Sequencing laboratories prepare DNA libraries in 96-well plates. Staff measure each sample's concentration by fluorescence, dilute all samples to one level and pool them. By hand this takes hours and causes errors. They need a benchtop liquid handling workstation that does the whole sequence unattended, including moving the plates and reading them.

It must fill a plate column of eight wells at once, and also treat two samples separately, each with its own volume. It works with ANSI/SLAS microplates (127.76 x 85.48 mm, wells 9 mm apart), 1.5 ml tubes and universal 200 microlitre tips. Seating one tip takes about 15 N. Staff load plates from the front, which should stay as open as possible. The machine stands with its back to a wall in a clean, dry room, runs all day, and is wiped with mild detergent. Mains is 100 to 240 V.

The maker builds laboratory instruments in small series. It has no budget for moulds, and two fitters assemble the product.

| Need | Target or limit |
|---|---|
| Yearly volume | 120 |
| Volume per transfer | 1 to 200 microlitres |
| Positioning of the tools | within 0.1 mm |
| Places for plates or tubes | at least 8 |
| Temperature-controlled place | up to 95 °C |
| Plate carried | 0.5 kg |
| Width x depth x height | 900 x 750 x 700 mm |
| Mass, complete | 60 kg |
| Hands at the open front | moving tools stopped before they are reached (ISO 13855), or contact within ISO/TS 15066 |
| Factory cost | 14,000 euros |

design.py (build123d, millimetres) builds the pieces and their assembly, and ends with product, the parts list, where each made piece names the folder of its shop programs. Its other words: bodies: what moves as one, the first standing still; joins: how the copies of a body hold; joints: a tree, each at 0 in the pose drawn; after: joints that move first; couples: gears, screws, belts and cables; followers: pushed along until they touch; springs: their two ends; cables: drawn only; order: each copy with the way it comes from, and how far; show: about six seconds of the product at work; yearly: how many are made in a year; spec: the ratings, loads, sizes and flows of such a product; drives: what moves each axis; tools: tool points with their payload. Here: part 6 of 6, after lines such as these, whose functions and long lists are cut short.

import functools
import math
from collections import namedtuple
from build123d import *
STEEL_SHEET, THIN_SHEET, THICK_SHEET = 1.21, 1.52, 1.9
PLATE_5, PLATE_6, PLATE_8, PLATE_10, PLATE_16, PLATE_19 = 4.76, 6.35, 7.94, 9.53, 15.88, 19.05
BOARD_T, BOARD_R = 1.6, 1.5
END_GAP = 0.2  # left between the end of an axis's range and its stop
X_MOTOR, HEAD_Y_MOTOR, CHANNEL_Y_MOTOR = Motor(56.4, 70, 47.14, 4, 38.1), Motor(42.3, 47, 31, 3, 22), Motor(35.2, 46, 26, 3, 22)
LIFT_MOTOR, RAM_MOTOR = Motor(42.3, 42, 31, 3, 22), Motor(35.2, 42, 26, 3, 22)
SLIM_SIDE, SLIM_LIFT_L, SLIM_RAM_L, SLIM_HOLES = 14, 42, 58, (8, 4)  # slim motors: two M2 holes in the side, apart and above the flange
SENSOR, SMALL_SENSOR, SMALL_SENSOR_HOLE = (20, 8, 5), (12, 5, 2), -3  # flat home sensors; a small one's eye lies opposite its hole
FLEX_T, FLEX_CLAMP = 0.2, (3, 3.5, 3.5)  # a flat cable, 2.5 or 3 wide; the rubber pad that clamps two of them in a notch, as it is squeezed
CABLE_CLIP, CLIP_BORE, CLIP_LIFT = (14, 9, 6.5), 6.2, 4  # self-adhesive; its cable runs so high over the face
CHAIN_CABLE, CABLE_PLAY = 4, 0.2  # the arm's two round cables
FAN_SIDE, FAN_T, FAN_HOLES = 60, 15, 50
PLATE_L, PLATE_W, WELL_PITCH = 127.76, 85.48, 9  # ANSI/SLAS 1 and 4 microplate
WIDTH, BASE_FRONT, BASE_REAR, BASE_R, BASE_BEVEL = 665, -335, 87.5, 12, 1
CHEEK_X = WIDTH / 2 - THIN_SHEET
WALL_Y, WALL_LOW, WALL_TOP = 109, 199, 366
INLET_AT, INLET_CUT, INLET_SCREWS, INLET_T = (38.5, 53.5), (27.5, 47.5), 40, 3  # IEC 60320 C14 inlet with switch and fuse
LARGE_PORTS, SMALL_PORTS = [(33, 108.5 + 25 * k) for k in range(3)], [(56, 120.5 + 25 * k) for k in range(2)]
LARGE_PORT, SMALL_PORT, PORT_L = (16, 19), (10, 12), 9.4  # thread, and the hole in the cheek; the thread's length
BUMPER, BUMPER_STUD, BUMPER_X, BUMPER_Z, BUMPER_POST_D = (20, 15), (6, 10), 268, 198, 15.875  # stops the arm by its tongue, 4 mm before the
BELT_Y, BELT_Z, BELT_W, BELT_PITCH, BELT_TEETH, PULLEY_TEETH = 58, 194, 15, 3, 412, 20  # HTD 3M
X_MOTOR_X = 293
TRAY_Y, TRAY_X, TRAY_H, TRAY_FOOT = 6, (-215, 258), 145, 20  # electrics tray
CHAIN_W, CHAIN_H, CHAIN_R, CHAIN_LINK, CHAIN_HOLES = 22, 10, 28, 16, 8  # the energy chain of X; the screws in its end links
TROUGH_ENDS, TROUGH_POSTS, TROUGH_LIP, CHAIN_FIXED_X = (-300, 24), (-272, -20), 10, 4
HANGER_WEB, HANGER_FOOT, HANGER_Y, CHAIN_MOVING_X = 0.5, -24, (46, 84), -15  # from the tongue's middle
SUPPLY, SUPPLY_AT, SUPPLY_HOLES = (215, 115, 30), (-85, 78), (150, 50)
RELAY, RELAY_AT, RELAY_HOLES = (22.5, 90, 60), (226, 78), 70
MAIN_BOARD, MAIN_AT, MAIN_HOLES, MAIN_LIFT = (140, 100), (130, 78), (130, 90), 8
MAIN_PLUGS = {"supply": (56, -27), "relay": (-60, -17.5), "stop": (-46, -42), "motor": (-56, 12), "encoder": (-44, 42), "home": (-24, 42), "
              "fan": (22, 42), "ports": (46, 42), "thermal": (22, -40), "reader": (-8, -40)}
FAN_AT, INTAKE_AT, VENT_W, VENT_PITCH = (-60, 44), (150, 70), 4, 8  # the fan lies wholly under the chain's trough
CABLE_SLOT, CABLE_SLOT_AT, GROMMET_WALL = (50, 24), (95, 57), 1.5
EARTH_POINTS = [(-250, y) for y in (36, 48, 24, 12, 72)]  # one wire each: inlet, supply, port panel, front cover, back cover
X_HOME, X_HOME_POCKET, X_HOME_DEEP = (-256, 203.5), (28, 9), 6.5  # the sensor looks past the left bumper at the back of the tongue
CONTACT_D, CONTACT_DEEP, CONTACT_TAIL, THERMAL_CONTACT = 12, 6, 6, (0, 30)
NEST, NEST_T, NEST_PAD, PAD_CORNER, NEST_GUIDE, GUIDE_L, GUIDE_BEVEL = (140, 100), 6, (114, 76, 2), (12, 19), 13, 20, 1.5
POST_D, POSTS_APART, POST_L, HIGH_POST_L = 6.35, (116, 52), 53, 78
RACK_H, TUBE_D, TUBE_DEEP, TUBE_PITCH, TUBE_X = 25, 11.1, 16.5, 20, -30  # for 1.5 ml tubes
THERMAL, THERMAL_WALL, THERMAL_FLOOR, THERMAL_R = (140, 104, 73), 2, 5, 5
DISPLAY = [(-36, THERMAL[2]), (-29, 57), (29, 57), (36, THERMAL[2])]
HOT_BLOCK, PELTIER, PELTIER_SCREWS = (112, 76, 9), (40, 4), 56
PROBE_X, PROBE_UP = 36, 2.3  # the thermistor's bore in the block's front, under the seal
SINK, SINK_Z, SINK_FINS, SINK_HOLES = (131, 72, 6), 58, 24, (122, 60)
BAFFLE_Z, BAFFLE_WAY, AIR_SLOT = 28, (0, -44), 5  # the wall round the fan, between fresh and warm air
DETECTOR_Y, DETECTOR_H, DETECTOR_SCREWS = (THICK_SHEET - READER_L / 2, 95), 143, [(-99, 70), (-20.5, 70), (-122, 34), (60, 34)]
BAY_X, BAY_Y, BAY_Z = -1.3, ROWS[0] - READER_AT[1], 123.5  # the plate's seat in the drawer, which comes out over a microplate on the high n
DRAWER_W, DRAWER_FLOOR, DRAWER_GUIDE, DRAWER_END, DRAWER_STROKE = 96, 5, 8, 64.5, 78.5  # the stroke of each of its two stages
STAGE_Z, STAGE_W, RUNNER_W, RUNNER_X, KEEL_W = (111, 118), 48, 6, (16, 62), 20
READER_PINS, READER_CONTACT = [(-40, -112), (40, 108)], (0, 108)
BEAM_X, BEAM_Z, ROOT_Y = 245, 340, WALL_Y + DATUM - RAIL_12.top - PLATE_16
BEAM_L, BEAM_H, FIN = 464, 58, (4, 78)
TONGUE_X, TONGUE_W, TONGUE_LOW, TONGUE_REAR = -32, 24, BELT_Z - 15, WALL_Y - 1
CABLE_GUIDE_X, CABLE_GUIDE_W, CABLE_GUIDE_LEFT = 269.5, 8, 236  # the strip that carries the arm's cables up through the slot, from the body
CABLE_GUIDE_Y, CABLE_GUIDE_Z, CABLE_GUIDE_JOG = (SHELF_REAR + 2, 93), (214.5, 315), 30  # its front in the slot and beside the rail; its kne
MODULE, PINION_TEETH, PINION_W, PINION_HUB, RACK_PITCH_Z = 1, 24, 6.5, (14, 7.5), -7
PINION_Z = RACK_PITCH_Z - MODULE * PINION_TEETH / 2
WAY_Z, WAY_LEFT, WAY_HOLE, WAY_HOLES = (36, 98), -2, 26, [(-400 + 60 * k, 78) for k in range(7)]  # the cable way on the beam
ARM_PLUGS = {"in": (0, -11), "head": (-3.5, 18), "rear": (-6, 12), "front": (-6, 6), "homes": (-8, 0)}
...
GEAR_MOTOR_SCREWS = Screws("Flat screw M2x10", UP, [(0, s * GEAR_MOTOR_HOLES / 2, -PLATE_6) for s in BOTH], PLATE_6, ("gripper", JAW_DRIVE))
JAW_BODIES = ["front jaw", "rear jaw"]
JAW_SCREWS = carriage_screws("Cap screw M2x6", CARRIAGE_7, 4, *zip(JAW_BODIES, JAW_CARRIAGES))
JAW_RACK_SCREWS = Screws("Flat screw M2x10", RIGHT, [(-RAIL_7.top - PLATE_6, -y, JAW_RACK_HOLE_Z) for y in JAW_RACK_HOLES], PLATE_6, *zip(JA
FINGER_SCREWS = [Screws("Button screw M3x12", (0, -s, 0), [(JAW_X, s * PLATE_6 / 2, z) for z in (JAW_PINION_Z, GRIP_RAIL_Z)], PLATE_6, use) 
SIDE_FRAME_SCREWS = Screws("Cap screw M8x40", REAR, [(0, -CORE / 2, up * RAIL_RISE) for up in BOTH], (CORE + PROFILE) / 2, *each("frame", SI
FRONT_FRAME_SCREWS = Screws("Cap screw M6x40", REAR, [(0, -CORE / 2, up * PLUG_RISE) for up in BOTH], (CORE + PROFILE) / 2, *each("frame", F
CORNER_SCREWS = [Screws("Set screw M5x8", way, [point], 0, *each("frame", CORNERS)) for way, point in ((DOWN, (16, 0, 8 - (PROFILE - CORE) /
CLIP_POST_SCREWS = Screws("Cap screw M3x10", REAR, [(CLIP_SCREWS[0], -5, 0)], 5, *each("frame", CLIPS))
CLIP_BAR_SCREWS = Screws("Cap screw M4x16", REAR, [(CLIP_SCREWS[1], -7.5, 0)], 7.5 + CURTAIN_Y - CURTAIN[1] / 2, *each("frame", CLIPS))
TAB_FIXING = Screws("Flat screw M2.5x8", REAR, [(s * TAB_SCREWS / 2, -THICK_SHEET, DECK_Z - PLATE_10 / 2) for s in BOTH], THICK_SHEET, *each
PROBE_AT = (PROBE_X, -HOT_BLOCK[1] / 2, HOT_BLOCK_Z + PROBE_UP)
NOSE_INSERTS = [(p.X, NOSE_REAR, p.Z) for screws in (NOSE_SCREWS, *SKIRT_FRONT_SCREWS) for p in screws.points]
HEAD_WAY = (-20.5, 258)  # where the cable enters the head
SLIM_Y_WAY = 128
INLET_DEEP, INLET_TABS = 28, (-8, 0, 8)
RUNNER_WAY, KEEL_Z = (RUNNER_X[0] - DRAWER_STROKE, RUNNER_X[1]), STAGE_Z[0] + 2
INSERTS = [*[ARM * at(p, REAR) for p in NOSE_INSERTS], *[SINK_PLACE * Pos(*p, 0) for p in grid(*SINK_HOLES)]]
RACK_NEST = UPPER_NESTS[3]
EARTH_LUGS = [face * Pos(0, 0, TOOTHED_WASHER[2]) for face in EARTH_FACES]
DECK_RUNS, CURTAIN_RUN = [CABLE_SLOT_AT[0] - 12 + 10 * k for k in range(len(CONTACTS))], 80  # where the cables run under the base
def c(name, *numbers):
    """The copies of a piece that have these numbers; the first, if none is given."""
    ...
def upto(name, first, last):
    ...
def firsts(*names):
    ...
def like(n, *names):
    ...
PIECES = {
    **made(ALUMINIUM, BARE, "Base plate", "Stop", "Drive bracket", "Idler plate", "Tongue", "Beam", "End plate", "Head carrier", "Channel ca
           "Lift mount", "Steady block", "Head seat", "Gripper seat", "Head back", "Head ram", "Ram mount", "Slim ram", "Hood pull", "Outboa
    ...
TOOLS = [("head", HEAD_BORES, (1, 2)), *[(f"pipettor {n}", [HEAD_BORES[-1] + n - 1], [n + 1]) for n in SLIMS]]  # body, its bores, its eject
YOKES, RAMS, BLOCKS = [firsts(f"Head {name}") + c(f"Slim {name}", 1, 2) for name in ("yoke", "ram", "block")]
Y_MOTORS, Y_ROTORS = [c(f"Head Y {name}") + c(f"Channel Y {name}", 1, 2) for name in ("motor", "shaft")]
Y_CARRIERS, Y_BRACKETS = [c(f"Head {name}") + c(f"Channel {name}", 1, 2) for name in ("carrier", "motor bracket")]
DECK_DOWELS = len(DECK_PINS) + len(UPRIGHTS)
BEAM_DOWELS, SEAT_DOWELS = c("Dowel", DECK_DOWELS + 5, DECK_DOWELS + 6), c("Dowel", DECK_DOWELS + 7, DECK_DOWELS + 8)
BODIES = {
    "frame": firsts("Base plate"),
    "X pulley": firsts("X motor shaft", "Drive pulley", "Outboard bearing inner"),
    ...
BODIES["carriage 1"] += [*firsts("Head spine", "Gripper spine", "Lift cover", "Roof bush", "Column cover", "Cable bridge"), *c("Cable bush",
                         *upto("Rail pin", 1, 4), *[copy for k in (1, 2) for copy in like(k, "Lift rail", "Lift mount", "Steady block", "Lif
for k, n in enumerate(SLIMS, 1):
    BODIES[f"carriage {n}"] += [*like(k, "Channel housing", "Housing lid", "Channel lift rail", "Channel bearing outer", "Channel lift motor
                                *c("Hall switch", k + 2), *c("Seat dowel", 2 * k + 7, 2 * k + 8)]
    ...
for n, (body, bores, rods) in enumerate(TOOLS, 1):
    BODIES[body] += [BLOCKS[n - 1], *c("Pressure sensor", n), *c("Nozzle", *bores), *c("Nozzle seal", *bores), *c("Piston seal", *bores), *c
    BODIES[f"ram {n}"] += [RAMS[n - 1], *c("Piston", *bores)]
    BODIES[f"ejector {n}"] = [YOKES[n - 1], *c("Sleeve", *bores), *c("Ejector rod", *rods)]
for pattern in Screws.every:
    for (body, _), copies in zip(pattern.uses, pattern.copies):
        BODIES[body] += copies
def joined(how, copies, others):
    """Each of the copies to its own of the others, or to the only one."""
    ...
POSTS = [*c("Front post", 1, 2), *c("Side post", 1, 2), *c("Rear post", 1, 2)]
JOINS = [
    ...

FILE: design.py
    *joined("rests", upto("Base nest", 1, len(RISERS)) + firsts("Clear tub", "Thermal shell", "Reader chassis"), c("Base plate")),
    *joined("rests", firsts("Tube rack", "Tub nest"), [*c("Nest", 4), *c("Clear tub")]),
]


def joint(name, kind, on, moves, place, axis, ends=None, **more):
    return {"name": name, "type": kind, "on": on, "moves": moves, "at": list(place.position), "axis": list(axis), **({"range": list(ends)} if ends else {}), **more}


X_RANGE = tuple(s * (BUMPER_X - END_GAP - TONGUE_W / 2) - BEAM_X - TONGUE_X for s in BOTH)
Y_FRONT = CARRIER_W / 2 + END_GAP - BEAM_L - CARRIER_Y[2]
Y_CLOSE = CHANNEL_Y[0] - CHANNEL_Y[1] - CHANNEL_T - END_GAP  # the channels close up to just over two well pitches
Y_APART = HEAD_LIFT[1] + LIFT_FRONT - CARRIER_Y[1] - CARRIER_W / 2 - END_GAP  # room between the head's lift and the rear channel's carrier
# The three carriers share their rails: each has its whole range only as its neighbours make way. No tool goes fully down over the fluorometer, whose drawer brings the plate out.
# The controller sees to both, and creeps over the last 25 mm of X, beside the guard.
Y_RANGES = [(Y_FRONT - Y_CLOSE - Y_APART, Y1_REAR), (Y_FRONT - Y_CLOSE, Y1_REAR + Y_APART), (Y_FRONT, Y1_REAR + Y_APART + Y_CLOSE)]
Z_RANGE, P_RANGE = (-Z_STROKE, 0), (-PISTON_STROKE - EJECT_STROKE, 0)
Z1_RANGE = (HEAD_DOWN - Z_STROKE, HEAD_DOWN)
PINION_RATIO, JAW_RATIO = 360 / (math.pi * MODULE * PINION_TEETH), 360 / (math.pi * JAW_MODULE * JAW_PINION_TEETH)  # degrees a millimetre
Lead = namedtuple("Lead", "joint on moves rotor place ends lead motor screw nut rated peak speed")
LEADS = [Lead("Z1", "carriage 1", "head", "head screw", LIFT_DRIVES[0], Z1_RANGE, LIFT_LEAD, *like(1, "Lift motor", "Lift lead screw", "Lift nut"), 130, 200, 45),
         Lead("Z4", "carriage 1", "gripper", "gripper screw", LIFT_DRIVES[1], Z_RANGE, LIFT_LEAD, *like(2, "Lift motor", "Lift lead screw", "Lift nut"), 130, 200, 37),
         *[Lead(f"Z{n}", f"carriage {n}", f"pipettor {n}", f"lift screw {n}", SLIM_LIFT_DRIVES[n - 2], Z_RANGE, SLIM_LIFT_LEAD,
                *like(n - 1, "Channel lift motor", "Channel lead screw", "Channel lift nut"), 12, 36, 100) for n in SLIMS],
         Lead("P1", "head", "ram 1", "ram screw 1", RAM_DRIVE, P_RANGE, RAM_LEAD, *firsts("Ram motor", "Ram lead screw", "Ram nut"), 225, 315, 30),
         *[Lead(f"P{n}", f"pipettor {n}", f"ram {n}", f"ram screw {n}", SLIM_RAM_DRIVES[n - 2], P_RANGE, RAM_LEAD,
                *like(n - 1, "Slim ram motor", "Slim lead screw", "Slim ram nut"), 50, 75, 30) for n in SLIMS]]

JOINTS = [
    joint("X", "slide", "frame", "arm", X_CARRIAGES[0], RIGHT, X_RANGE),
    joint("X pulley", "hinge", "frame", "X pulley", PULLEY, UP),
    joint("X idler", "hinge", "frame", "X idler", IDLER, UP),
    *[joint(f"Y{k + 1}", "slide", "arm", body, CARRIERS[k], REAR, Y_RANGES[k]) for k, body in enumerate(Y_BODIES)],
    *[joint(f"pinion {k + 1}", "hinge", body, f"pinion {k + 1}", PINIONS[k], RIGHT) for k, body in enumerate(Y_BODIES)],
    *[j for a in LEADS for j in (joint(a.joint, "slide", a.on, a.moves, a.place, UP, a.ends), joint(a.rotor, "hinge", a.on, a.rotor, a.place, UP))],
    *[joint(f"ejector {n}", "slide", body, f"ejector {n}", RODS[rods[0] - 1] * Pos(0, 0, SPRING_Z), UP, (-EJECT_STROKE, 0)) for n, (body, _, rods) in enumerate(TOOLS, 1)],
    joint("G", "slide", "gripper", "front jaw", JAW_CARRIAGES[0], FRONT, (0, JAW_STROKE)),
    joint("jaw pinion", "hinge", "gripper", "jaw pinion", JAW_PINION, RIGHT),
    joint("rear jaw", "slide", "gripper", "rear jaw", JAW_CARRIAGES[1], REAR, (0, JAW_STROKE)),
    joint("R", "slide", "frame", "drawer stage", DRAWER * Pos(0, 0, STAGE_Z[0]), LEFT, (0, DRAWER_STROKE)),
    joint("drawer", "slide", "drawer stage", "drawer", DRAWER * Pos(0, 0, KEEL_Z), LEFT, (0, DRAWER_STROKE)),
]
COUPLES = [
    {"follows": "X pulley", "drive": "X", "ratio": -360 / (PULLEY_TEETH * BELT_PITCH), "between": firsts("Drive pulley", "Belt clamp"), "belt": "Belt-1"},
    {"follows": "X idler", "drive": "X pulley", "between": firsts("Idler pulley", "Drive pulley"), "belt": "Belt-1"},
    *[{"follows": f"pinion {n}", "drive": f"Y{n}", "ratio": PINION_RATIO, "between": [f"Pinion-{n}", "Rack-1"]} for n in (1, 2, 3)],
    *[{"follows": a.rotor, "drive": a.joint, "ratio": -360 / a.lead, "between": [a.screw, a.nut], "unit": True} for a in LEADS],
    {"follows": "jaw pinion", "drive": "G", "ratio": JAW_RATIO, "between": firsts("Jaw pinion", "Jaw rack")},
    {"follows": "rear jaw", "drive": "jaw pinion", "ratio": 1 / JAW_RATIO, "between": ["Jaw rack-2", "Jaw pinion-1"]},
    {"follows": "drawer", "drive": "R", "ratio": 1, "between": firsts("Drawer", "Drawer stage"), "unit": True},
]
DRIVES = [
    {"joint": "X", "by": firsts("X motor", "X motor shaft"), "rated": 85, "peak": 125, "speed": 250},  # the nose runs close behind the light curtain
    *[{"joint": f"Y{k + 1}", "by": [Y_MOTORS[k], Y_ROTORS[k]], "rated": rated, "peak": peak, "speed": 100} for k, (rated, peak) in enumerate([(18, 25), (9, 12.5), (9, 12.5)])],
    *[{"joint": a.joint, "by": [a.motor, a.screw], "rated": a.rated, "peak": a.peak, "speed": a.speed} for a in LEADS],
    {"joint": "G", "by": firsts("Jaw motor", "Jaw motor shaft"), "rated": 30, "peak": 44, "speed": 16},  # shared by the two jaws
    {"joint": "R", "by": firsts("Detector", "Drawer stage"), "rated": 10, "peak": 20, "speed": 60},
]


def cable(d, finish, *legs, bend=0):
    """A cable along the corners of its legs (body, place, corners), round which it bends; between two legs on different bodies it rolls freely."""
    corners = [(body, spot(place, p)) for body, place, points in legs for p in points]
    through = []
    for k, (body, here) in enumerate(corners):
        back, on = [corners[n][1] - here if 0 <= n < len(corners) and corners[n][0] == body else None for n in (k - 1, k + 1)]
        if back is None or on is None:
            through.append([body, list(here), list((-back if on is None else on).normalized())])
        else:
            reach = min(bend or 3.2 * d, 0.48 * back.length, 0.48 * on.length)
            through += [[body, list(here + way.normalized() * reach), list(way.normalized() * s)] for s, way in zip(BOTH, (back, on))]
    return {"d": d, "finish": finish, "through": through}


def hall_leads(body, place, corners):
    """A Hall switch's three flying leads, side by side."""
    return [cable(0.5, f"{colour} plastic", (body, place, [Vector(p) + Vector(1, 1, 1) * 0.36 * k for p in corners])) for k, colour in enumerate(("red", "white", "black"), -1)]


def in_body(d, finish, *corners):
    return cable(d, finish, ("frame", BODY, corners))


def in_lift(*corners):
    return "carriage 1", LIFTS[0], corners


def in_column(*corners):
    return "carriage 1", LIFTS[1], corners


def plug(board, plugs, name, unit, *heights):
    """Points over a board's plug, in a unit's coordinates."""
    return [tuple(spot(unit.inverse() * board, (*plugs[name], BOARD_T + high))) for high in heights]


def main_plug(name, out=30):
    return plug(MAIN_PLACE, MAIN_PLUGS, name, BODY, 6, out)


def arm_plug(name, out):
    return plug(ARM_BOARD_PLACE, ARM_PLUGS, name, ARM, 4, out)


def axis_plug(k, name):
    return plug(AXIS_BOARDS[k], AXIS_PLUGS, name, LIFTS[0], 5)[0]


def channel_plug(name):
    return plug(CHANNEL_BOARDS[0], CHANNEL_PLUGS, name, CHANNELS[0], 2.5)[0]


def terminal(n):
    """Into the supply's n-th terminal: L, N, earth, three minus, three plus."""
    return [tuple(spot(BODY.inverse() * SUPPLY_PLACE, (SUPPLY[0] / 2 - 9, 9.5 * (n - 5), SUPPLY[2] + high))) for high in (14, -6)]


def supply_lead(n, finish, shift):
    """From the main board, between the supply and the chain's trough, to a terminal."""
    (x, y, z), (end_x, end_y, end_z), lane = main_plug("supply", 10)[1], terminal(n)[1], TRAY_FACE + SUPPLY[2] + 3.5
    return in_body(3, finish, (x, y, z + shift), (x, lane, z + shift), (40, lane, end_z), (end_x + 5, lane, end_z), (end_x - 3, end_y, end_z))


def inlet_tab(k, z):
    return [(INLET_DEEP - WIDTH / 2 + out, INLET_AT[0] + INLET_TABS[k], z) for out in (0, 16)]


def lug(k):
    """Out of an earth lug's barrel."""
    return [tuple(spot(BODY.inverse() * EARTH_LUGS[k], (x, 0, 2.3))) for x in (-18, -34)]


def port_cable(k, y, z):
    """Under the tray's roof and in front of the chain's loop to a socket: the first from the safety relay, the others from the main board. The small sockets lie behind the loop, so their leads keep to the upright."""
    lane = 32 + 2.2 * k
    start = [(u - 4 + 2 * k, v, w) for u, v, w in main_plug("ports", lane - TRAY_Y - MAIN_LIFT - BOARD_T)] if k else [(RELAY_AT[0], lane, w) for w in (RELAY_AT[1] + RELAY[1] / 2, 140)]
    return in_body(2, GREY, *start, (70, lane, 140), (-270, lane, 140), (-308 if k < len(LARGE_PORTS) else -316, min(y, lane), z), (PORT_L - CHEEK_X, y, z))


def chain_cable(s):
    """Through the energy chain and the hanger's window, under the tongue's bevel, up the guide's back and over the gripper's way to the arm board."""
    beside, lane = s * CABLES_APART / 2, BELT_Y + s * CABLES_APART / math.sqrt(2)
    x, web, (board_x, board_y, board_z) = CABLE_GUIDE_X + beside, BEAM_X + TONGUE_X + HANGER_WEB - THICK_SHEET + CABLE_OFF, spot(BODY.inverse() * ARM, arm_plug("in", 4)[0])
    (upper, _), high_knee, low_knee, (lower, _) = inset(CABLE_GUIDE_LINE, CABLE_OFF)
    jog, over = [low_knee, [(a + b) / 2 for a, b in zip(low_knee, high_knee)], high_knee], CABLE_GUIDE_Z[1] + 13
    return cable(CHAIN_CABLE, GREY, ("frame", BODY, [*[(u + beside, v, w) for u, v, w in main_plug("arm", lane - TRAY_Y - MAIN_LIFT - BOARD_T)], *[(u, lane, CHAIN_LOW) for u in (70, CHAIN_FIXED_X - 30)]]),
                 ("arm", BODY, [(CHAIN_END_X - CHAIN_LINK / 2 - 3, lane, CHAIN_HIGH), (web, lane, CHAIN_HIGH), (web, lower, CHAIN_HIGH + lower - lane),
                                *[(u, lower, CABLE_GUIDE_FOOT - beside) for u in (CABLE_GUIDE_LEFT + 6, x)], *[(x, *p) for p in jog], (x, upper, over), (x, 53, over),
                                *[(board_x + beside, y, board_z) for y in (53, board_y)]]))


def way_bus(k, name, fixed):
    """From the arm board through a hole of the cable way, and along its floor through the clamp; the head's cable lies on top."""
    (_, out), z, floor = arm_plug(name, 10 + 3 * k), WAY_HOLES[-1][1] - 8 - 1.2 * k, BEAM_H + (2.5 - k) * (RIBBON_T + 0.1)
    return ("arm", ARM, [*arm_plug(name, 10 + 3 * k), (25, out[1], out[2]), (25, out[1], z), (25, -32, z), (RIBBON_X, -48, z), (RIBBON_X, -80, floor), (RIBBON_X, fixed, floor)])


def flex_cable(k, socket, off, end):
    """From a channel's board to its piston's motor; it lies so far off the lane's wall, the rib and the floors of the notches."""
    (rib, wall), (leaves, enters), (_, y, z), rise = LANE_X, [floor + off for floor in FLEX_Z], socket, HOUSING_STEPS[0][0] + 3 - off
    return cable(FLEX_T, FLAT, (f"carriage {k + 2}", CHANNELS[k], [socket, (100, y, z), (rise, FLEX_Y, z), (rise, FLEX_Y, enters), (wall - off, FLEX_Y, enters), (wall - off, FLEX_Y, FLEX_LOOP_Z)]),
                 (f"pipettor {k + 2}", CHANNELS[k], [(rib + off, FLEX_Y, leaves - 8), (rib + off, FLEX_Y, leaves), (30, FLEX_Y, leaves), (24, FLEX_Y, end), (SLIM_SCREW_X + SLIM_SIDE / 2, FLEX_Y, end)]), bend=FLEX_LIP + off)


def channel_cables(k):
    body, pipettor, place = f"carriage {k + 2}", f"pipettor {k + 2}", CHANNELS[k]
    bus, y, z, p, sensors = map(channel_plug, CHANNEL_PLUGS)
    x, motor_top, behind = RIBBON_X - NOZZLE_X, PINION_Z + CHANNEL_Y_MOTOR.side / 2 - CHANNEL_Z, CHANNEL_FLOOR - SMALL_SENSOR[2] / 2
    level_z, way_z = [FINGER_LEVELS[n] + RIBBON_T / 2 + 0.1 - CHANNEL_Z for n in (k + 1, 2)]
    (ram_x, _, ram_z), (seat_x, _, seat_z), switch_end, over_motor = RAM_SWITCH, SEAT_SWITCH, SMALL_SENSOR[0] / 2, SWITCH_WAY[1] - 2
    return [cable(RIBBON_T, GREY, way_bus(k + 1, ("rear", "front")[k], -275 - 10 * k),
                  (body, place, [(x, -8, level_z), (x, 0, level_z), (104, 0, level_z), (98, 0, way_z), (86.5, 0, way_z), (86.5, 0, 192), (bus[0], bus[1], 192), bus])),
            cable(3, DARK, (body, place, [y, (y[0], -2, y[2] - 24), (143, -1, y[2] - 34), (143, -1, 204), (SLIM_Y_WAY, 0, 192), (SLIM_Y_WAY, 0, 110), (158, 0, 95), (158, 0, motor_top)])),
            cable(2.5, DARK, (body, place, [z, (92, 0, z[2]), (92, 0, 308), (SLIM_LIFT_X + SLIM_SIDE / 2, 0, 308)])),
            *hall_leads(body, place, [(z[0], z[1], z[2] - 6), (96, -3, z[2] - 6), (96, -3, over_motor), (seat_x + 2, FLEX_Y, over_motor),
                                      *[(seat_x + 2, v, seat_z + switch_end - 0.6) for v in (FLEX_Y, SWITCH_FLOOR - SMALL_SENSOR[2] + 0.4)]]),
            flex_cable(k, p, 0.15, FLEX_Z[0] + 0.15), flex_cable(k, sensors, 0.4, 269),
            *hall_leads(pipettor, place, [(SLIM_SCREW_X - SLIM_SIDE / 2 + 0.4, 5, 268), (-2, 5, 268), *[(u, behind, ram_z + switch_end + 8) for u in (-2, ram_x)], (ram_x, behind, ram_z + switch_end - 0.4)]),
            cable(1.2, DARK, (pipettor, place, [(SLIM_SCREW_X - SLIM_SIDE / 2, 0, 268), (-3, 0, 268), (-4.8, -5.5, 255), (-4.8, -5.5, 125), (0, -5.5, 116), (0, -5.5, PORT_Z + PRESSURE_BODY[0] / 2)]))]


def curtain_cable(k):
    s, under, slot = BOTH[k], -PLATE_10 - CLIP_LIFT, GUARD_X - PROFILE / 2 + 5.5
    return cable(4, DARK, ("frame", BODY, [(RELAY_AT[0] + 5 * s, 46, RELAY_AT[1] - RELAY[1] / 2), (RELAY_AT[0] + 5 * s, 46, 14 + 5 * k), (CABLE_SLOT_AT[0] + 9 + 5 * k, 57 - 4 * k, 14 + 5 * k), (CABLE_SLOT_AT[0] + 9 + 5 * k, 57 - 4 * k, under),
                                           (CABLE_SLOT_AT[0] + 9 + 30 * s, CURTAIN_RUN, under), (s * 350, CURTAIN_RUN, under)]),
                 ("frame", Location(), [(s * 370, 535, 17), (s * slot, 505, 17), (s * slot, 130, 17), (s * 369, 95, 17), (s * 369, 65, 45), (s * 369, CURTAIN_Y + CURTAIN[1] / 2, 45)]))


def deck_cable(k, name):
    (x, y), down, under = CONTACTS[k], DECK_RUNS[k], -PLATE_10 - CLIP_LIFT
    return in_body(4, DARK, *main_plug(name, CABLE_SLOT_AT[1] - TRAY_Y - MAIN_LIFT - BOARD_T), (down, CABLE_SLOT_AT[1], 14), (down, CABLE_SLOT_AT[1], under), (down, y + 40, under), (x, y + 20, under), (x, y + 3, under + 0.5))


GREY, DARK, FLAT = "grey rubber", "black rubber", "#b5702a plastic"
X_MOTOR_SIDE, SENSOR_Y, CHAIN_END_X, JAW_RUN_Y = X_MOTOR_X - X_MOTOR.side / 2, WALL_Y + X_HOME_DEEP - SENSOR[2] / 2, BEAM_X + TONGUE_X + CHAIN_MOVING_X, DROP_Y - 2.65
PELTIER_LEAD_Z, HEAD_RUN_Z = SINK_Z + SINK[2] + 2, FINGER_LEVELS[0] + RIBBON_T / 2 + 0.1 - HEAD_LIFT[2]

# Mains, 100-240 V AC, 4 A: inlet with switch and fuse > supply L and N. Earth > its own screw on the base plate; from four more screws one wire each to the supply, the port panel and the covers.
# 24 V, 14.6 A from the supply, through the main board's four fuses:
#   2 A, logic: controllers, safety relay, curtain bars, fan 0.1 A, four panel sockets;
#   5 A, thermal module (3.6 A), and 2 A, fluorometer with its drawer (0.6 A). A deck contact is dead until its module stands on it: the module's short presence pin,
#   which is bridged to the return, then closes the switch and tells the controller. The thermal module's own controller reads the block's thermistor and drives element and fan;
#   7.5 A, drives, through the safety relay's make contacts. The curtain's two outputs trip the relay, and so does the desk's stop button, which plugs into the lowest
#   large socket together with the reset button. Within 0.02 s the relay cuts all drivers and closes their rail over 2.2 ohms, against which the motors brake; logic stays on,
#   and the jaws' worm keeps the grip. By ISO 13855 a hand is then 40 mm in, and 70 mm when the lifts stand: the front channel's face is 102 mm behind the beams.
# 3.3 V, 0.5 A: made on the main board (by way of 5 V) and on each axis and channel board, for controllers, encoders and sensors.
# Main board: two 6 A bridges for X (3 A a coil), its encoder and home sensor, fan, deck contacts, sockets. Two round cables, one with the drives' rail and one with logic and CAN, run in the energy chain to the arm board.
# Arm board: takes 5.3 A on three pins; fuses the head's cable (4 A; 2.8 A on three pins) and each channel's (2 A; 1.25 A on two pins); takes the three Y home sensors.
# Axis boards, three stepper drivers of 1.5 A each, every motor cable with its encoder's wires:
#   1: Z1 (1.2 A), P1 (1 A), their home sensors and the pressure sensor;  2: Y1 (1.2 A), Z4 (1.2 A), jaws (0.5 A), the home sensors of Z4 and the jaws.
# Channel boards, one stepper driver and two DC bridges each: Y (0.8 A), Z (0.5 A, 1.5 A peak) with its Hall switch,
#   and by two flat cables of four and five cores the piston's motor (0.3 A, 0.45 A peak) and its encoder, from where leads go on to its Hall switch and the pressure sensor.
CABLES = [
    in_body(2.5, "brown plastic", *inlet_tab(0, 42), (-220, 51, 40), *terminal(1)),
    in_body(2.5, "blue plastic", *inlet_tab(2, 48), (-220, 51, 49.5), *terminal(2)),
    in_body(2.5, "green plastic", *inlet_tab(1, 36), *lug(0)[::-1]),
    in_body(2.5, "green plastic", *lug(1), (-286, 66, 30), (-262, 66, 59), (-220, 51, 59), *terminal(3)),
    in_body(2.5, "green plastic", *lug(2), (-300, 40, 6), (-304, 61, 17), *lug(5)[::-1]),
    in_body(2.5, "green plastic", *lug(3), (-306, 14, 22), *lug(6)[::-1]),
    in_body(2.5, "green plastic", *lug(4), (-288, 82, 20), *lug(7)[::-1]),
    supply_lead(5, "black plastic", -2.5), supply_lead(8, "red plastic", 2.5),
    in_body(5, GREY, *main_plug("relay", 62), (RELAY_AT[0], 77.5, 38), (RELAY_AT[0], TRAY_FACE + RELAY[2] - 16, 38)),
    in_body(3, GREY, *main_plug("stop", 56), (RELAY_AT[0] - 7, 71.5, 42), (RELAY_AT[0] - 7, TRAY_FACE + RELAY[2] - 16, 42)),
    in_body(5, DARK, *main_plug("motor", 24), (194, 40, 129), (X_MOTOR_SIDE, 42, 129)),
    in_body(4, GREY, *main_plug("encoder", 60), (245, 76, 120), (250, 62, 99), (X_MOTOR_SIDE, 62, 99)),
    in_body(2, DARK, *main_plug("home", 70), (135, 85.8, 128), (-261, 85.8, 128), (-261, 85.8, 157), (-261, SENSOR_Y, 185.5), (X_HOME[0], SENSOR_Y, 191.5), (X_HOME[0], SENSOR_Y, X_HOME[1] - SENSOR[1] / 2)),
    in_body(2.5, DARK, *main_plug("fan", 62), *[(FAN_AT[0] + FAN_SIDE / 2 + x, 80, FAN_AT[1]) for x in (20, 0)]),
    *[port_cable(k, *p) for k, p in enumerate(LARGE_PORTS + SMALL_PORTS)],
    deck_cable(0, "thermal"), deck_cable(1, "reader"), curtain_cable(0), curtain_cable(1),
    cable(2.5, DARK, ("frame", THERMAL_PLACE, [(*THERMAL_CONTACT, THERMAL_FLOOR + 2), (*THERMAL_CONTACT, 14), (0, -44, 14), (0, -44, DISPLAY[1][1] + 1)])),
    *[cable(1.6, finish, ("frame", THERMAL_PLACE, [(s * 0.9, y, PELTIER_LEAD_Z) for y in (-41, -PELTIER[0] / 2)])) for s, finish in zip(BOTH, ("black plastic", "red plastic"))],
    cable(1.2, DARK, ("frame", SINK_PLACE, [PROBE_AT, *[(x, -47, PROBE_AT[2] - 2) for x in (PROBE_X, 26)]])),
    cable(2, DARK, ("frame", THERMAL_PLACE, [(12, -44, DISPLAY[1][1] + 1), (12, -44, BAFFLE_Z + 4), (12, -FAN_SIDE / 2, BAFFLE_Z + 4)])),
    cable(3, DARK, ("frame", READER, [(*READER_CONTACT, THERMAL_FLOOR + 2), (*READER_CONTACT, 22), (0, DETECTOR_Y[1], 22)])),
    cable(CHAIN_H - 1, "black plastic", ("frame", BODY, [(CHAIN_FIXED_X - x, BELT_Y, CHAIN_LOW) for x in (CHAIN_LINK / 2, 30)]), ("arm", BODY, [(CHAIN_END_X - x, BELT_Y, CHAIN_HIGH) for x in (CHAIN_LINK / 2 + 1, CHAIN_LINK / 2)])),
    *map(chain_cable, BOTH),
    *[cable(1.6, DARK, ("arm", ARM, [*[(x - 3 + 3 * k, y, z) for x, y, z in arm_plug("homes", 8)], (-20 + 2 * k, -17.6, -28), (-18 + 2 * k, -17.6, 62 - 2 * k), (-2.5, -20, 62 - 2 * k),
                                     *[(-2.5, y, z) for y, z in ((at_y + 22, 62 - 2 * k), (at_y + 17, 68), (at_y + SENSOR[0] / 2, 68))][2 * (k == 0):]])) for k, at_y in enumerate(Y_HOMES)],
    cable(RIBBON_T, GREY, way_bus(0, "head", -215),
          in_lift(*[(RIBBON_X - HEAD_LIFT[0], PLATE_10 / 2 - y, HEAD_RUN_Z) for y in (8, 0)], (63.5, PLATE_10 / 2, HEAD_RUN_Z), (63.5, -4, 82), (58, -15, 92), (58, -15, 110), axis_plug(0, "bus"))),
    cable(3, GREY, in_lift(axis_plug(0, "bus"), (77.5, -15, 96), (77.5, -30, 96), axis_plug(1, "bus"))),
    cable(3, DARK, in_lift(axis_plug(0, "z"), (66, -17, 180), (66, -17, 200), (LIFT_SCREW_X + LIFT_MOTOR.side / 2, -17, 200))),
    cable(1.6, DARK, in_lift(axis_plug(0, "sensors"), (58.4, -13, 198), (58.4, -3, 185), (58.4, -2.5, 135), (18.5, -2.5, 135), (18.5, -2.5, SEAT_Z - SENSOR[0] / 2))),
    cable(3.5, DARK, in_lift(axis_plug(0, "p"), (88, -19, 185), (88, -19, 162), (54, -19, 160), (52, -38, 148), (28, -38, 135), (28, -38, 100)),
          ("head", HEAD, [(36, HEAD_WAY[0], 235), (36, *HEAD_WAY), (RAM_SCREW_X, *HEAD_WAY), (RAM_SCREW_X, -RAM_MOTOR.side / 2, HEAD_WAY[1])])),
    cable(1.6, DARK, ("head", HEAD, [(HEAD_BACK_X, *HEAD_WAY), (-5, -30, 250), (-14, -31.5, 235), (-14, -31.5, 118), (HEAD_PORT[0] - 1.5, HEAD_PORT[1], 112), (HEAD_PORT[0] - 1.5, HEAD_PORT[1], PORT_Z + PRESSURE_BODY[0] / 2)])),
    cable(1.2, DARK, ("head", HEAD, [(HEAD_BACK_X, HEAD_WAY[0], HEAD_WAY[1] - 4), *[(HEAD_BACK_X - 1.2, -21, z) for z in (246, RAM_Z + (RAM_FOOT + SMALL_SENSOR[0]) / 2)]])),
    cable(3.5, DARK, in_lift(axis_plug(1, "y"), (82, -34, 135), (88, -29, 122)), in_column((-21, -4.5, 99), (-21, -4.5, -8), (-21, -19, -16), (-21, -19, PINION_Z + HEAD_Y_MOTOR.side / 2 - GRIP_LIFT[2]))),
    cable(1.6, DARK, in_lift(axis_plug(1, "sensors"), (92, -31, 190), (92, -29, 125.5)), in_column((-21, -2.5, 102.5), (-18.5, -2.5, 115), (-18.5, -2.5, SEAT_Z - SENSOR[0] / 2))),
    cable(3, DARK, in_lift(axis_plug(1, "z"), (84, -33, 185), (84, -33, 231.5), (89, -13, 231.5)), in_column((-5, -14, 208.5), (LIFT_MOTOR.side / 2 - LIFT_SCREW_X, -22, 208.5))),
    cable(3, DARK, in_lift(axis_plug(1, "p"), (79.5, -30, 205), (79.5, -30, 231.5), (84, -8, 231.5)), in_column((0, -37, 208.5), (-5, -38, 162), (-18, -38, 148), (-18, -38, 120)),
          ("gripper", LIFTS[1], [(0, -34, 170), (0, -34, 192), (18.5, -30, 192), (18.5, -30, 152), (12, -30, 140), (12, -18, 122)]),
          ("gripper", GRIP, [(41.7, JAW_RUN_Y, 63), (14, JAW_RUN_Y, 63), (14, JAW_RUN_Y, 40), (16, -45, 40), (16, -45, JAW_PINION_Z + WORM_OFFSET + GEAR_MOTOR[0] / 2)])),
    cable(1.2, DARK, ("gripper", GRIP, [(14, JAW_RUN_Y, 46), (9, JAW_LEAD_Y, 34), (9, JAW_LEAD_Y, JAW_PINION_Z), (-1.4, JAW_LEAD_Y, JAW_PINION_Z), (-1.4, JAW_HOME_Y - SMALL_SENSOR[0] / 2, JAW_PINION_Z)])),
    *channel_cables(0), *channel_cables(1),
]


def put(copies, way=UP, travel=30):
    """A step of the order; a name alone stands for the first copy, or with @ for a group."""
    return {"put": [copies if copies[0] == "@" else f"{copies}-1"] if isinstance(copies, str) else copies, "from": list(way), "travel": travel}


def steer(copies, *path):
    return {"put": copies, "path": [list(move) for move in path]}


def group(name, *steps):
    return {"group": name, "steps": list(steps)}

def pipetting_block(n):
    """The cylinder block with its seals, nozzles and ejector."""
    _, bores, rods = TOOLS[n]
    return [group(f"yoke {n + 1}", put([YOKES[n]]), put(c("Sleeve", *bores), DOWN, 10)),
            group(f"block {n + 1}", put([BLOCKS[n]]), put(c("Piston seal", *bores), UP, 5), put(c("Slim seal plate", n) if n else "Head seal plate"),
                  SLIM_SEAL_SCREWS.step(n - 1) if n else HEAD_SEAL_SCREWS.step(), put(c("Nozzle seal", *bores), DOWN, 8), put(c("Nozzle", *bores), DOWN, 15),  # each seal goes in on its nozzle's neck
                  put(c("Pressure sensor", n + 1), FRONT if n else LEFT, 10), put(f"@yoke {n + 1}", DOWN, 90), put(c("Ejector spring", *rods), UP, 40), put(c("Ejector rod", *rods), UP, 80)),
            group(f"ram {n + 1}", put([RAMS[n]]), put(c("Piston", *bores), DOWN, 10), put(c("Home magnet", n), REAR, 5) if n else put(c("Rail pin", 7, 8), RIGHT, 10))]


def lift(k):
    """A lift on its spine, ready for its tool."""
    n, near, tool = k + 1, heading(LIFTS[k], FRONT), ("Head", "Gripper")[k]
    return [group(f"{tool} steady", put(c("Steady block", n)), put(like(n, "Lift bearing outer", "Lift bearing inner"), DOWN, 8)),
            group(f"{tool} seat", put(f"{tool} seat"), put([SEAT_DOWELS[k]], heading(SEAT_FACES[k], UP), 10)),
            group(f"{tool} screw", put(c("Lift mount", n)), put(like(n, "Lift motor", "Lift lead screw"), UP, 190), LIFT_MOTOR_SCREWS.step(k), put(c("Lift nut", n), DOWN, 180)),
            group(f"{tool} lift", put(f"{tool} spine"), *([put(c("Cable bush", 2, 3), near, 10)] if k else [put("Cable finger", RIGHT, 10), CABLE_FINGER_SCREWS.step(0)]),
                  put(c("Rail pin", 2 * n - 1, 2 * n), near, 12), put(c("Lift rail", n), near), LIFT_RAIL_SCREWS.step(k), put(c("Home sensor", 4 + n), near), HOME_SCREWS.step(4 + k),
                  put(c("Lift carriage", n), UP, 60), put(f"@{tool} seat", near), SEAT_SCREWS.step(k), put(f"@{tool} screw", UP, 230), LIFT_MOUNT_SCREWS.step(k), LIFT_NUT_SCREWS.step(k),
                  put(f"@{tool} steady", DOWN, 10), STEADY_SCREWS.step(k))]


def y_drive(k):
    motor_screws = CHANNEL_Y_SCREWS.step(k - 1) if k else HEAD_Y_SCREWS.step()
    return group(f"Y drive {k + 1}", put([Y_BRACKETS[k]]), put([Y_MOTORS[k], Y_ROTORS[k]], RIGHT), motor_screws, put(c("Pinion", k + 1), LEFT, 40), PINION_SCREWS.step(k))


def channel(k):
    n = k + 1
    return [*pipetting_block(n),
            group(f"pipettor {n + 1}", put(c("Pipettor frame", n)), put(c("Flex clamp", 2 * n - 1), FRONT, 8), put(c("Slim ram rail", n), FRONT), SLIM_RAIL_SCREWS.step(k), steer(c("Small carriage", n), (0, 0, 30), (0, -30, 0)),
                  put(c("Hall switch", n), FRONT), SMALL_HOME_SCREWS.step(n + 1), put(like(n, "Slim ram motor", "Slim lead screw", "Slim ram nut"), FRONT), SLIM_RAM_MOTOR_SCREWS.step(k), put(f"@ram {n + 1}", FRONT), SLIM_RAM_SCREWS.step(k), SLIM_RAM_NUT_SCREWS.step(k),
                  put(f"@block {n + 1}", DOWN, 75), SLIM_BLOCK_SCREWS.step(k), put(c("Pipettor lid", n), FRONT), PIPETTOR_LID_SCREWS.step(k)),
            group(f"slim seat {n + 1}", put(c("Slim seat", n)), put(c("Seat dowel", 2 * n - 1, 2 * n), LEFT, 10), put(c("Home magnet", n + 2), REAR, 5)),
            group(f"channel {n + 1}", put(c("Channel housing", n)), put(c("Slim bush", 2 * n - 1, 2 * n), FRONT), put(c("Flex clamp", 2 * n), FRONT, 8),
                  put(c("Hall switch", n + 2), FRONT), SMALL_HOME_SCREWS.step(n + 3), put(c("Cable finger", n + 1), RIGHT, 10), CABLE_FINGER_SCREWS.step(n),
                  put(like(n, "Channel bearing outer", "Channel bearing inner"), DOWN, 8), put(c("Channel lift rail", n), LEFT), SLIM_LIFT_RAIL_SCREWS.step(k),
                  put(c("Channel lift carriage", n), UP, 50), steer(like(n, "Channel lift motor", "Channel lead screw", "Channel lift nut"), (0, 0, 6), (0, -30, 0)), SLIM_LIFT_MOTOR_SCREWS.step(k),
                  put(f"@slim seat {n + 1}", LEFT, 40), SLIM_SEAT_SCREWS.step(k), SLIM_LIFT_NUT_SCREWS.step(k), put(c("Channel board", n), FRONT), STACK_SCREWS.step(n),
                  put(c("Housing lid", n), FRONT), HOUSING_LID_SCREWS.step(k), put(f"@pipettor {n + 1}", LEFT, 15), PIPETTOR_SCREW.step(k))]


def earth(k):
    """A toothed washer, a lug and a lock nut on a sheet's stud."""
    n = len(EARTH_POINTS) + k
    return [put(copy, heading(EARTH_LUGS[n - 1], UP), 12) for copy in (c("Toothed washer", n), c("Earth lug", n), c("Lock nut", k))]


def riser(k):
    posts = upto("Nest post", 4 * k + 1, 4 * k + 4) if RISERS[k][1] == POST_L else upto("High post", 1, 4)
    return [group(f"riser {k + 1}", put(c("Base nest", k + 1)), put(posts), LOWER_NEST_SCREWS.step(k), put(c("Nest", k + 1)), UPPER_NEST_SCREWS.step(k)), put(f"@riser {k + 1}", UP, 10)]


def guard_side(k):
    n = k + 1
    return group(f"guard side {n}", put(c("Pane", n)), {"put": c("Pane gasket", n), "in_place": "wound"},  # the strip is cut to length and pushed onto the pane's edges
                 put(c("Low side rail", n), DOWN), put(c("Top side rail", n), UP),
                 put(c("Side post", n), FRONT), SIDE_FRAME_SCREWS.step(k), put(c("Rear post", n), REAR), SIDE_FRAME_SCREWS.step(k + 2))


ORDER = [
    put("Base plate"), put(upto("Dowel", len(DECK_PINS) + 1, DECK_DOWELS), UP, 12), put(c("Deck contact", 1, 2), UP, 15), put("Grommet", UP, 12), put(upto("Cable clip", 1, 4), DOWN, 8),
    put(upto("Foot", 1, 4), DOWN, 10), FOOT_SCREWS.step(),
    put(upto("Toothed washer", 1, len(EARTH_POINTS)), UP, 5), put(upto("Earth lug", 1, len(EARTH_POINTS)), UP, 5), EARTH_SCREWS.step(),
    put(c("High post", 5, 6)), TROUGH_POST_SCREWS.step(), put("Chain trough"), TROUGH_SCREWS.step(), put("Chain end"), CHAIN_SCREWS.step(0),
    group("outboard", put("Outboard plate"), put(firsts("Outboard bearing outer", "Outboard bearing inner"), DOWN, 8)),
    group("wall", put("Rail wall"), put(c("Dowel", DECK_DOWELS + 1, DECK_DOWELS + 2), LEFT, 12), put(c("Dowel", DECK_DOWELS + 3, DECK_DOWELS + 4), RIGHT, 12),
          put("X rail"), X_RAIL_SCREWS.step(0), put(c("X rail", 2), FRONT), X_RAIL_SCREWS.step(1), put(c("Carriage", 1, 2, 3, 4), RIGHT, 160), put(c("Stop", 1, 2)), STOP_SCREWS.step(0, 1), put(c("Buffer", 1, 2)),
          put("Home sensor", FRONT), HOME_SCREWS.step(0), put("Left upright", LEFT), put("Right upright", RIGHT), *[s.step() for s in WALL_SCREWS],
          put(c("Drive bracket", 1, 2), FRONT, 100), *[s.step() for s in BRACKET_SCREWS], put(firsts("X motor", "X motor shaft"), DOWN, 35), X_MOTOR_SCREWS.step(),
          put("Drive pulley"), PULLEY_SCREW.step(), put("Idler plate"), TENSION_SCREWS.step(), put(firsts("Idler sleeve", "Idler pulley")), IDLER_SCREW.step(), {"put": c("Belt"), "in_place": "wound"},
          put("@outboard", UP, 15), OUTBOARD_SCREWS.step(), JACK_SCREW.step(), put("Bumper post", RIGHT, 10), put(c("Bumper post", 2), LEFT, 10), *[BUMPER_SCREWS.step(k) for k in range(2)],
          put("Bumper", RIGHT, 15), put(c("Bumper", 2), LEFT, 15)),
    put("@wall"), UPRIGHT_SCREWS.step(),
    *pipetting_block(0),
    group("ram drive", put("Ram mount"), put(firsts("Ram motor", "Ram lead screw", "Ram nut"), UP, 70), RAM_MOTOR_SCREWS.step()),
    group("head", put("Head back"), put("Cable bush", RIGHT, 10), put("Small sensor", LEFT), SMALL_HOME_SCREWS.step(0), put(c("Rail pin", 5, 6), LEFT, 10),
          put("Head ram rail", LEFT), HEAD_RAIL_SCREWS.step(), put("Head ram carriage", UP, 40), put("@ram drive", LEFT), RAM_MOUNT_SCREWS.step(),
          put("@ram 1", DOWN, 60), RAM_SCREWS.step(), RAM_NUT_SCREWS.step(), put("@block 1", DOWN, 75), put(c("Seat dowel", 7, 8), RIGHT, 12), HEAD_BLOCK_SCREWS.step()),
    *[group(body, put(c("Jaw", k + 1)), put(c("Jaw rack", k + 1), RIGHT), JAW_RACK_SCREWS.step(k)) for k, body in enumerate(JAW_BODIES)],
    group("gripper", put("Gripper plate"), put("Lead bush", RIGHT, 10), put(upto("Jaw stop pin", 1, 4), LEFT, 12), put("Jaw rail", LEFT), GRIP_RAIL_SCREWS.step(), put(c("Small carriage", 3), FRONT, 40), put(c("Small carriage", 4), REAR, 40),
          put(c("Small sensor", 2), LEFT), SMALL_HOME_SCREWS.step(1), put("Drop bar", RIGHT), GRIP_PLATE_SCREWS.step(), put(firsts("Jaw motor", "Jaw motor shaft"), RIGHT), GEAR_MOTOR_SCREWS.step(), put("Jaw pinion", LEFT, 10),
          put("@front jaw", LEFT), put("@rear jaw", LEFT), JAW_SCREWS.step(), put("Finger", FRONT), put(c("Finger", 2), REAR), *[s.step() for s in FINGER_SCREWS],
          put(c("Finger pad", 1, 2), REAR, 5), put(c("Finger pad", 3, 4), FRONT, 5)),
    *lift(0), *lift(1), *channel(0), *channel(1), *[y_drive(k) for k in range(3)],
    group("nose", put("Nose"), put(upto("Insert", 1, len(NOSE_INSERTS)), REAR, 8)),
    group("root", put("Root leg"), put(c("Short standoff", 1, 2), FRONT, 10), put("Arm board", FRONT), ARM_BOARD_SCREWS.step()),
    group("arm", put("Beam"), put(BEAM_DOWELS, REAR, 12), put(c("Y rail", 1, 2), LEFT), Y_RAIL_SCREWS.step(), put(c("Stop", 3), LEFT), STOP_SCREWS.step(2), put(c("Buffer", 3), LEFT), put("Bundle clip"), RIBBON_CLAMP_SCREWS.step(),
          put(upto("Home sensor", 2, 4), LEFT), HOME_SCREWS.step(1, 2, 3), put("Rack", RIGHT), RACK_SCREWS.step(), put("Cable way", RIGHT), WAY_SCREWS.step(),
          *[step for k in range(3) for step in (put(c("Carriage", 5 + 2 * k, 6 + 2 * k), FRONT, BEAM_L + CARRIER_Y[k] + CARRIER_W), put([Y_CARRIERS[k]], LEFT), Y_CARRIAGE_SCREWS.step(2 * k, 2 * k + 1),
                                                put(f"@Y drive {k + 1}", DOWN, 60), MOUNT_SCREWS.step(k))],
          put("End plate", FRONT), END_SCREWS.step(), put("@nose", FRONT), NOSE_SCREWS.step(), put(c("Seat dowel", 5, 6), REAR, 10), put("@Head lift", REAR, 130), SPINE_SCREWS.step(), put("@Gripper lift", RIGHT), COLUMN_SCREWS.step(),
          put(upto("Short standoff", 3, 6), FRONT, 10), put("Axis board", FRONT), put(upto("Long standoff", 1, 4), FRONT, 10), put(c("Axis board", 2), FRONT), STACK_SCREWS.step(0),
          put("@root", REAR), BEAM_SCREWS.step(), put("Root bar", REAR), BAR_SCREWS.step()),
    put("@arm", FRONT, 80), X_CARRIAGE_SCREWS.step(0, 1), X_CARRIAGE_SCREWS.step(2, 3, by=[(0, -20, 0), (-100, 0, 0)]), put("Tongue", DOWN, 70), TONGUE_SCREWS.step(), put("Belt clamp", FRONT, 6), CLAMP_SCREWS.step(),
    group("hanger", put("Chain hanger"), put(c("Chain end", 2)), CHAIN_SCREWS.step(1)), put("@hanger", DOWN, 20), HANGER_SCREWS.step(),
    steer(c("Cable guide"), (32, 0, 0), (0, -3, 0), (0, 0, 280)), CABLE_GUIDE_SCREWS.step(), {"put": upto("Cable tie", 1, len(CABLE_TIES)), "in_place": "tied"},
    put("@gripper", REAR, 12), DROP_SCREWS.step(),
    *[step for k, name in ((1, "Right"), (0, "Left")) for step in (put(f"{name} skirt", (BOTH[k], 0, 0), 70), SKIRT_FRONT_SCREWS[k].step(), SKIRT_REAR_SCREWS[k].step(by=[(0, 0, -95), (0, -100, 0)] * k))],
    put("@head", LEFT), HEAD_SCREWS.step(), put("Head cover", UP, 240), HEAD_KNOB.step(),
    group("lift cover", put("Lift cover"), put("Roof bush", UP, 5)), put("@lift cover", FRONT, 60), LIFT_COVER_SCREWS.step(), LIFT_ROOF_SCREW.step(), LIFT_KNOB.step(), put("Column cover", RIGHT, 60), COLUMN_COVER_SCREWS.step(), put("Cable bridge"), BRIDGE_SCREWS.step(),
    *[step for k in range(2) for step in (put(f"@channel {k + 2}", LEFT, 100), put(c("Seat dowel", 9 + 2 * k, 10 + 2 * k), (0, -BOTH[k], 0), 12), LUG_SCREWS[k].step())],
    group("electrics", put("Electrics tray"), put(upto("Clinch standoff", 1, 4), FRONT, 10), put("Power supply", REAR), SUPPLY_SCREWS.step(), put("Safety relay", REAR), RELAY_SCREWS.step(),
          put("Main board", REAR), MAIN_SCREWS.step()),
    put("@electrics", FRONT, 80), TRAY_SCREWS.step(), put("Deck seal", FRONT, 10),
    group("front cover", put("Front cover"), put(c("Clinch nut", 1, 2), RIGHT, 5), put(c("Clinch nut", 3, 4), LEFT, 5), put(c("Stud", 8), LEFT, 12), *earth(2)),  # the earth studs are clinched in before the sheets are coated
    group("port panel", put("Port panel"), put(c("Stud", 7), LEFT, 12), *earth(1)),
    put("@front cover", FRONT, 100), *[s.step() for s in COVER_SCREWS], put("Left cheek", LEFT), put("Right cheek", RIGHT), *[s.step() for s in CHEEK_SCREWS], put("@port panel", LEFT), PANEL_SCREWS.step(),
    put("Mains inlet", LEFT, 35), INLET_FIXING.step(), put(upto("Large socket", 1, 3) + c("Small socket", 1, 2), LEFT, 20),
    group("back cover", put("Back cover"), put(upto("Clinch nut", 5, 8), REAR, 5), put(c("Stud", 9), REAR, 12), *earth(3), put("Fan", FRONT), FAN_SCREWS.step(0)),
    put("@back cover", REAR, 60), BACK_SCREWS.step(),
    put(upto("Dowel", 1, len(DECK_PINS)), UP, 12), *[step for k in range(len(RISERS)) for step in riser(k)], put("Tube rack", UP, 20), put("Clear tub", UP, 10), put("Tub nest", UP, 10),
    group("cooler", put("Heat sink"), put("Foam pad"), put("Peltier element"), put("Hot block"), put("Thermistor", FRONT, 20), put(c("Insulating washer", 1, 2), DOWN), put(c("Spring washer", 1, 2), DOWN), HOT_BLOCK_SCREWS.step(),
          put(c("Fan", 2), DOWN), FAN_SCREWS.step(1)),
    group("thermal module", put("Thermal shell"), put(upto("Insert", len(NOSE_INSERTS) + 1, len(INSERTS)), UP, 20), put("Module contact", DOWN, 10), put("@cooler", UP, 60), SINK_SCREWS.step(),
          put("Display"), put("Thermal bezel"), BEZEL_SCREWS.step(), {"put": c("Block seal"), "in_place": "poured"}),
    put("@thermal module", UP, 10),
    group("hood", put("Reader hood"), HOOD_CORNER_SCREWS.step(), put("Hood pull", LEFT), PULL_SCREWS.step()),

    group("fluorometer", put("Reader chassis"), put(c("Module contact", 2), DOWN, 10), put(firsts("Detector", "Drawer stage", "Drawer"), UP, 140), DETECTOR_FIXING.step(), CHASSIS_SCREWS.step(),
          put("Reader side", LEFT), put(c("Reader tie", 1, 2), RIGHT, 140), READER_SCREWS[0].step(), put(c("Reader side", 2), RIGHT), READER_SCREWS[1].step(),
          put("@hood", UP, 90), *[s.step() for s in HOOD_FIXING], put("Reader door", LEFT), DOOR_SCREWS.step()),
    put("@fluorometer", UP, 10),
    *[step for k, tab in enumerate([*c("Side tab", 1, 2), *c("Front tab")])
      for step in (group(f"tab {k + 1}", put([tab]), put(c("Stud", 2 * k + 1, 2 * k + 2), DOWN, 12)), put(f"@tab {k + 1}", heading(TABS[k], FRONT)), TAB_FIXING.step(k))],
    guard_side(0), guard_side(1),
    *[group(f"{name} rail", put(f"{name} front rail"), put(c("Corner connector", 2 * k + 1), LEFT), put(c("Corner connector", 2 * k + 2), RIGHT)) for k, name in enumerate(("Low", "Top"))],
    group("guard", put("@Low rail"), put(c("Front post", 1, 2), UP, 70), put("@Top rail", UP, 70), *[s.step(k) for s in CORNER_SCREWS for k in range(4)],
          put("@guard side 1", REAR), put("@guard side 2", REAR), FRONT_FRAME_SCREWS.step(), put(upto("Hole plug", 1, 4), FRONT, 5),
          *[put(c("Post cap", k + 1), (0, 0, BOTH[k // len(POSTS)]), 10) for k in range(2 * len(POSTS))],
          put(c("Curtain bar", 1, 2), FRONT, 40), put(upto("Curtain bracket", 1, 4), FRONT), CLIP_POST_SCREWS.step(), CLIP_BAR_SCREWS.step()),
    put("@guard", UP, GUARD[2]),
]


def over(place, nozzle_y):
    """The X and Y that bring a nozzle over a place on the deck."""
    return place.position.X - BEAM_X - NOZZLE_X, place.position.Y - ARM.position.Y - nozzle_y


def gripping(seat):
    """The X, Y1 and Z4 that bring the pads to the middle of a plate's long sides."""
    return tuple(spot(seat, (0, 0, GRIP_HEIGHT)) - spot(GRIP, GRIP_CENTRE))


GRIP_HEIGHT, JAW_PLAY, JAWS_ON_PLATE = 9.5, 1.5, PLATE_W / 2 + PAD[1] - JAW_OUT
SOURCE, TARGET, TUBE = over(UPPER_NESTS[2], HEAD_Y), over(UPPER_NESTS[4], HEAD_Y), over(RACK_NEST * Pos(TUBE_X, TUBE_PITCH / 2, 0), CHANNEL_Y[0])
PICK, LOAD = gripping(UPPER_NESTS[4] * Pos(0, 0, NEST_T + NEST_PAD[2])), gripping(DRAWER * Pos(BAY_X - 2 * DRAWER_STROKE, 0, BAY_Z))
SHOW = [
    {"move": {"X": SOURCE[0], "Y1": SOURCE[1], "Z1": HEAD_DOWN, "P1": -PISTON_STROKE}, "seconds": 0.45},
    {"move": {"Z1": Z1_RANGE[0]}, "seconds": 0.35}, {"move": {"P1": 0}, "seconds": 0.2}, {"move": {"Z1": HEAD_DOWN}, "seconds": 0.3},
    {"move": {"X": TARGET[0], "Y1": TARGET[1]}, "seconds": 0.35},
    {"move": {"Z1": Z1_RANGE[0]}, "seconds": 0.35}, {"move": {"P1": P_RANGE[0]}, "seconds": 0.2}, {"move": {"Z1": HEAD_DOWN, "P1": 0}, "seconds": 0.3},
    {"move": {"X": TUBE[0], "Y1": 0, "Y2": TUBE[1], "Y3": TUBE[1], "P2": -PISTON_STROKE, "P3": -PISTON_STROKE}, "seconds": 0.4},
    {"move": {"Z2": -Z_STROKE, "Z3": -Z_STROKE}, "seconds": 0.35}, {"move": {"P2": 0, "P3": 0}, "seconds": 0.2}, {"move": {"Z2": 0, "Z3": 0, "G": JAWS_ON_PLATE + JAW_PLAY}, "seconds": 0.3},
    {"move": {"X": PICK[0], "Y1": PICK[1], "Y2": Y_FRONT - Y_CLOSE, "Y3": Y_FRONT}, "seconds": 0.4}, {"move": {"Z4": PICK[2]}, "seconds": 0.3}, {"move": {"G": JAWS_ON_PLATE}, "seconds": 0.15},
    {"move": {"Z4": 0}, "seconds": 0.3}, {"move": {"X": LOAD[0], "Y1": LOAD[1], "R": DRAWER_STROKE}, "seconds": 0.45}, {"move": {"Z4": LOAD[2]}, "seconds": 0.3}, {"move": {"G": JAW_STROKE}, "seconds": 0.15},
    {"move": {"Z4": 0}, "seconds": 0.3}, {"move": {"X": 0, "Y1": 0, "Y2": 0, "Y3": 0, "Z1": 0, "G": 0, "R": 0}, "seconds": 0.45},
]

CHANNELS_FORWARD, OVER_TUBES = {"Y2": Y_RANGES[1][0], "Y3": Y_RANGES[2][0]}, {"X": TUBE[0], "Y2": TUBE[1], "Y3": TUBE[1]}
FIRST = {"Y1": CHANNELS_FORWARD, "Y2": {"Y1": Y1_REAR, "Y3": Y_RANGES[2][0]}, "Y3": {"Y1": Y1_REAR, "Y2": Y_RANGES[1][1]},  # neighbours make way, and a tool goes down over a nest
         "Z1": {"X": SOURCE[0], "Y1": SOURCE[1]}, "Z2": OVER_TUBES, "Z3": OVER_TUBES, "Z4": {"X": PICK[0], "Y1": PICK[1], "G": JAWS_ON_PLATE + JAW_PLAY, **CHANNELS_FORWARD}}
TIP_FORCE = 15  # newtons to seat one tip

product = {
    "name": "Benchtop liquid handling workstation",
    "yearly": 120,
    "pieces": PIECES,
    "bodies": BODIES,
    "joins": JOINS,
    "joints": [{**j, "after": FIRST[j["name"]]} if j["name"] in FIRST else j for j in JOINTS],
    "couples": COUPLES,
    "followers": [{"joint": f"ejector {n}", "between": [f"Ejector rod-{rods[0]}", RAMS[n - 1]], "toward": 1} for n, (_, _, rods) in enumerate(TOOLS, 1)],
    "springs": [{"copy": f"Ejector spring-{r}", "from": [body, list(spot(RODS[r - 1], (0, 0, SPRING_Z)))], "to": [f"ejector {n}", list(spot(RODS[r - 1], (0, 0, SPRING_Z + SPRING_L)))]}
                for n, (body, _, rods) in enumerate(TOOLS, 1) for r in rods],
    "drives": DRIVES,
    "tools": [{"on": "Finger-1", "at": list(spot(GRIP, GRIP_CENTRE)), "payload_kg": 0.5},
              *[{"on": f"Nozzle-{bores[0]}", "at": list(BORES[bores[0] - 1].position), "payload_kg": 0.005 * len(bores)} for _, bores, _ in TOOLS]],
    "cables": CABLES,
    "order": ORDER,
    "show": SHOW,
    "spec": {"size": list(GUARD), "grams": 58000, "volts": 230, "watts": 350, "hot": {"Peltier element-1": 95},
             "loads": [{"on": "Head block-1", "newtons": TIP_FORCE * len(HEAD_NOZZLES), "way": list(UP), "at": list(spot(HEAD, (0, 0, BLOCK_Z[0])))},
                       {"on": f"Nozzle-{len(BORES)}", "newtons": TIP_FORCE, "way": list(UP), "at": list(BORES[-1].position)}]},
}
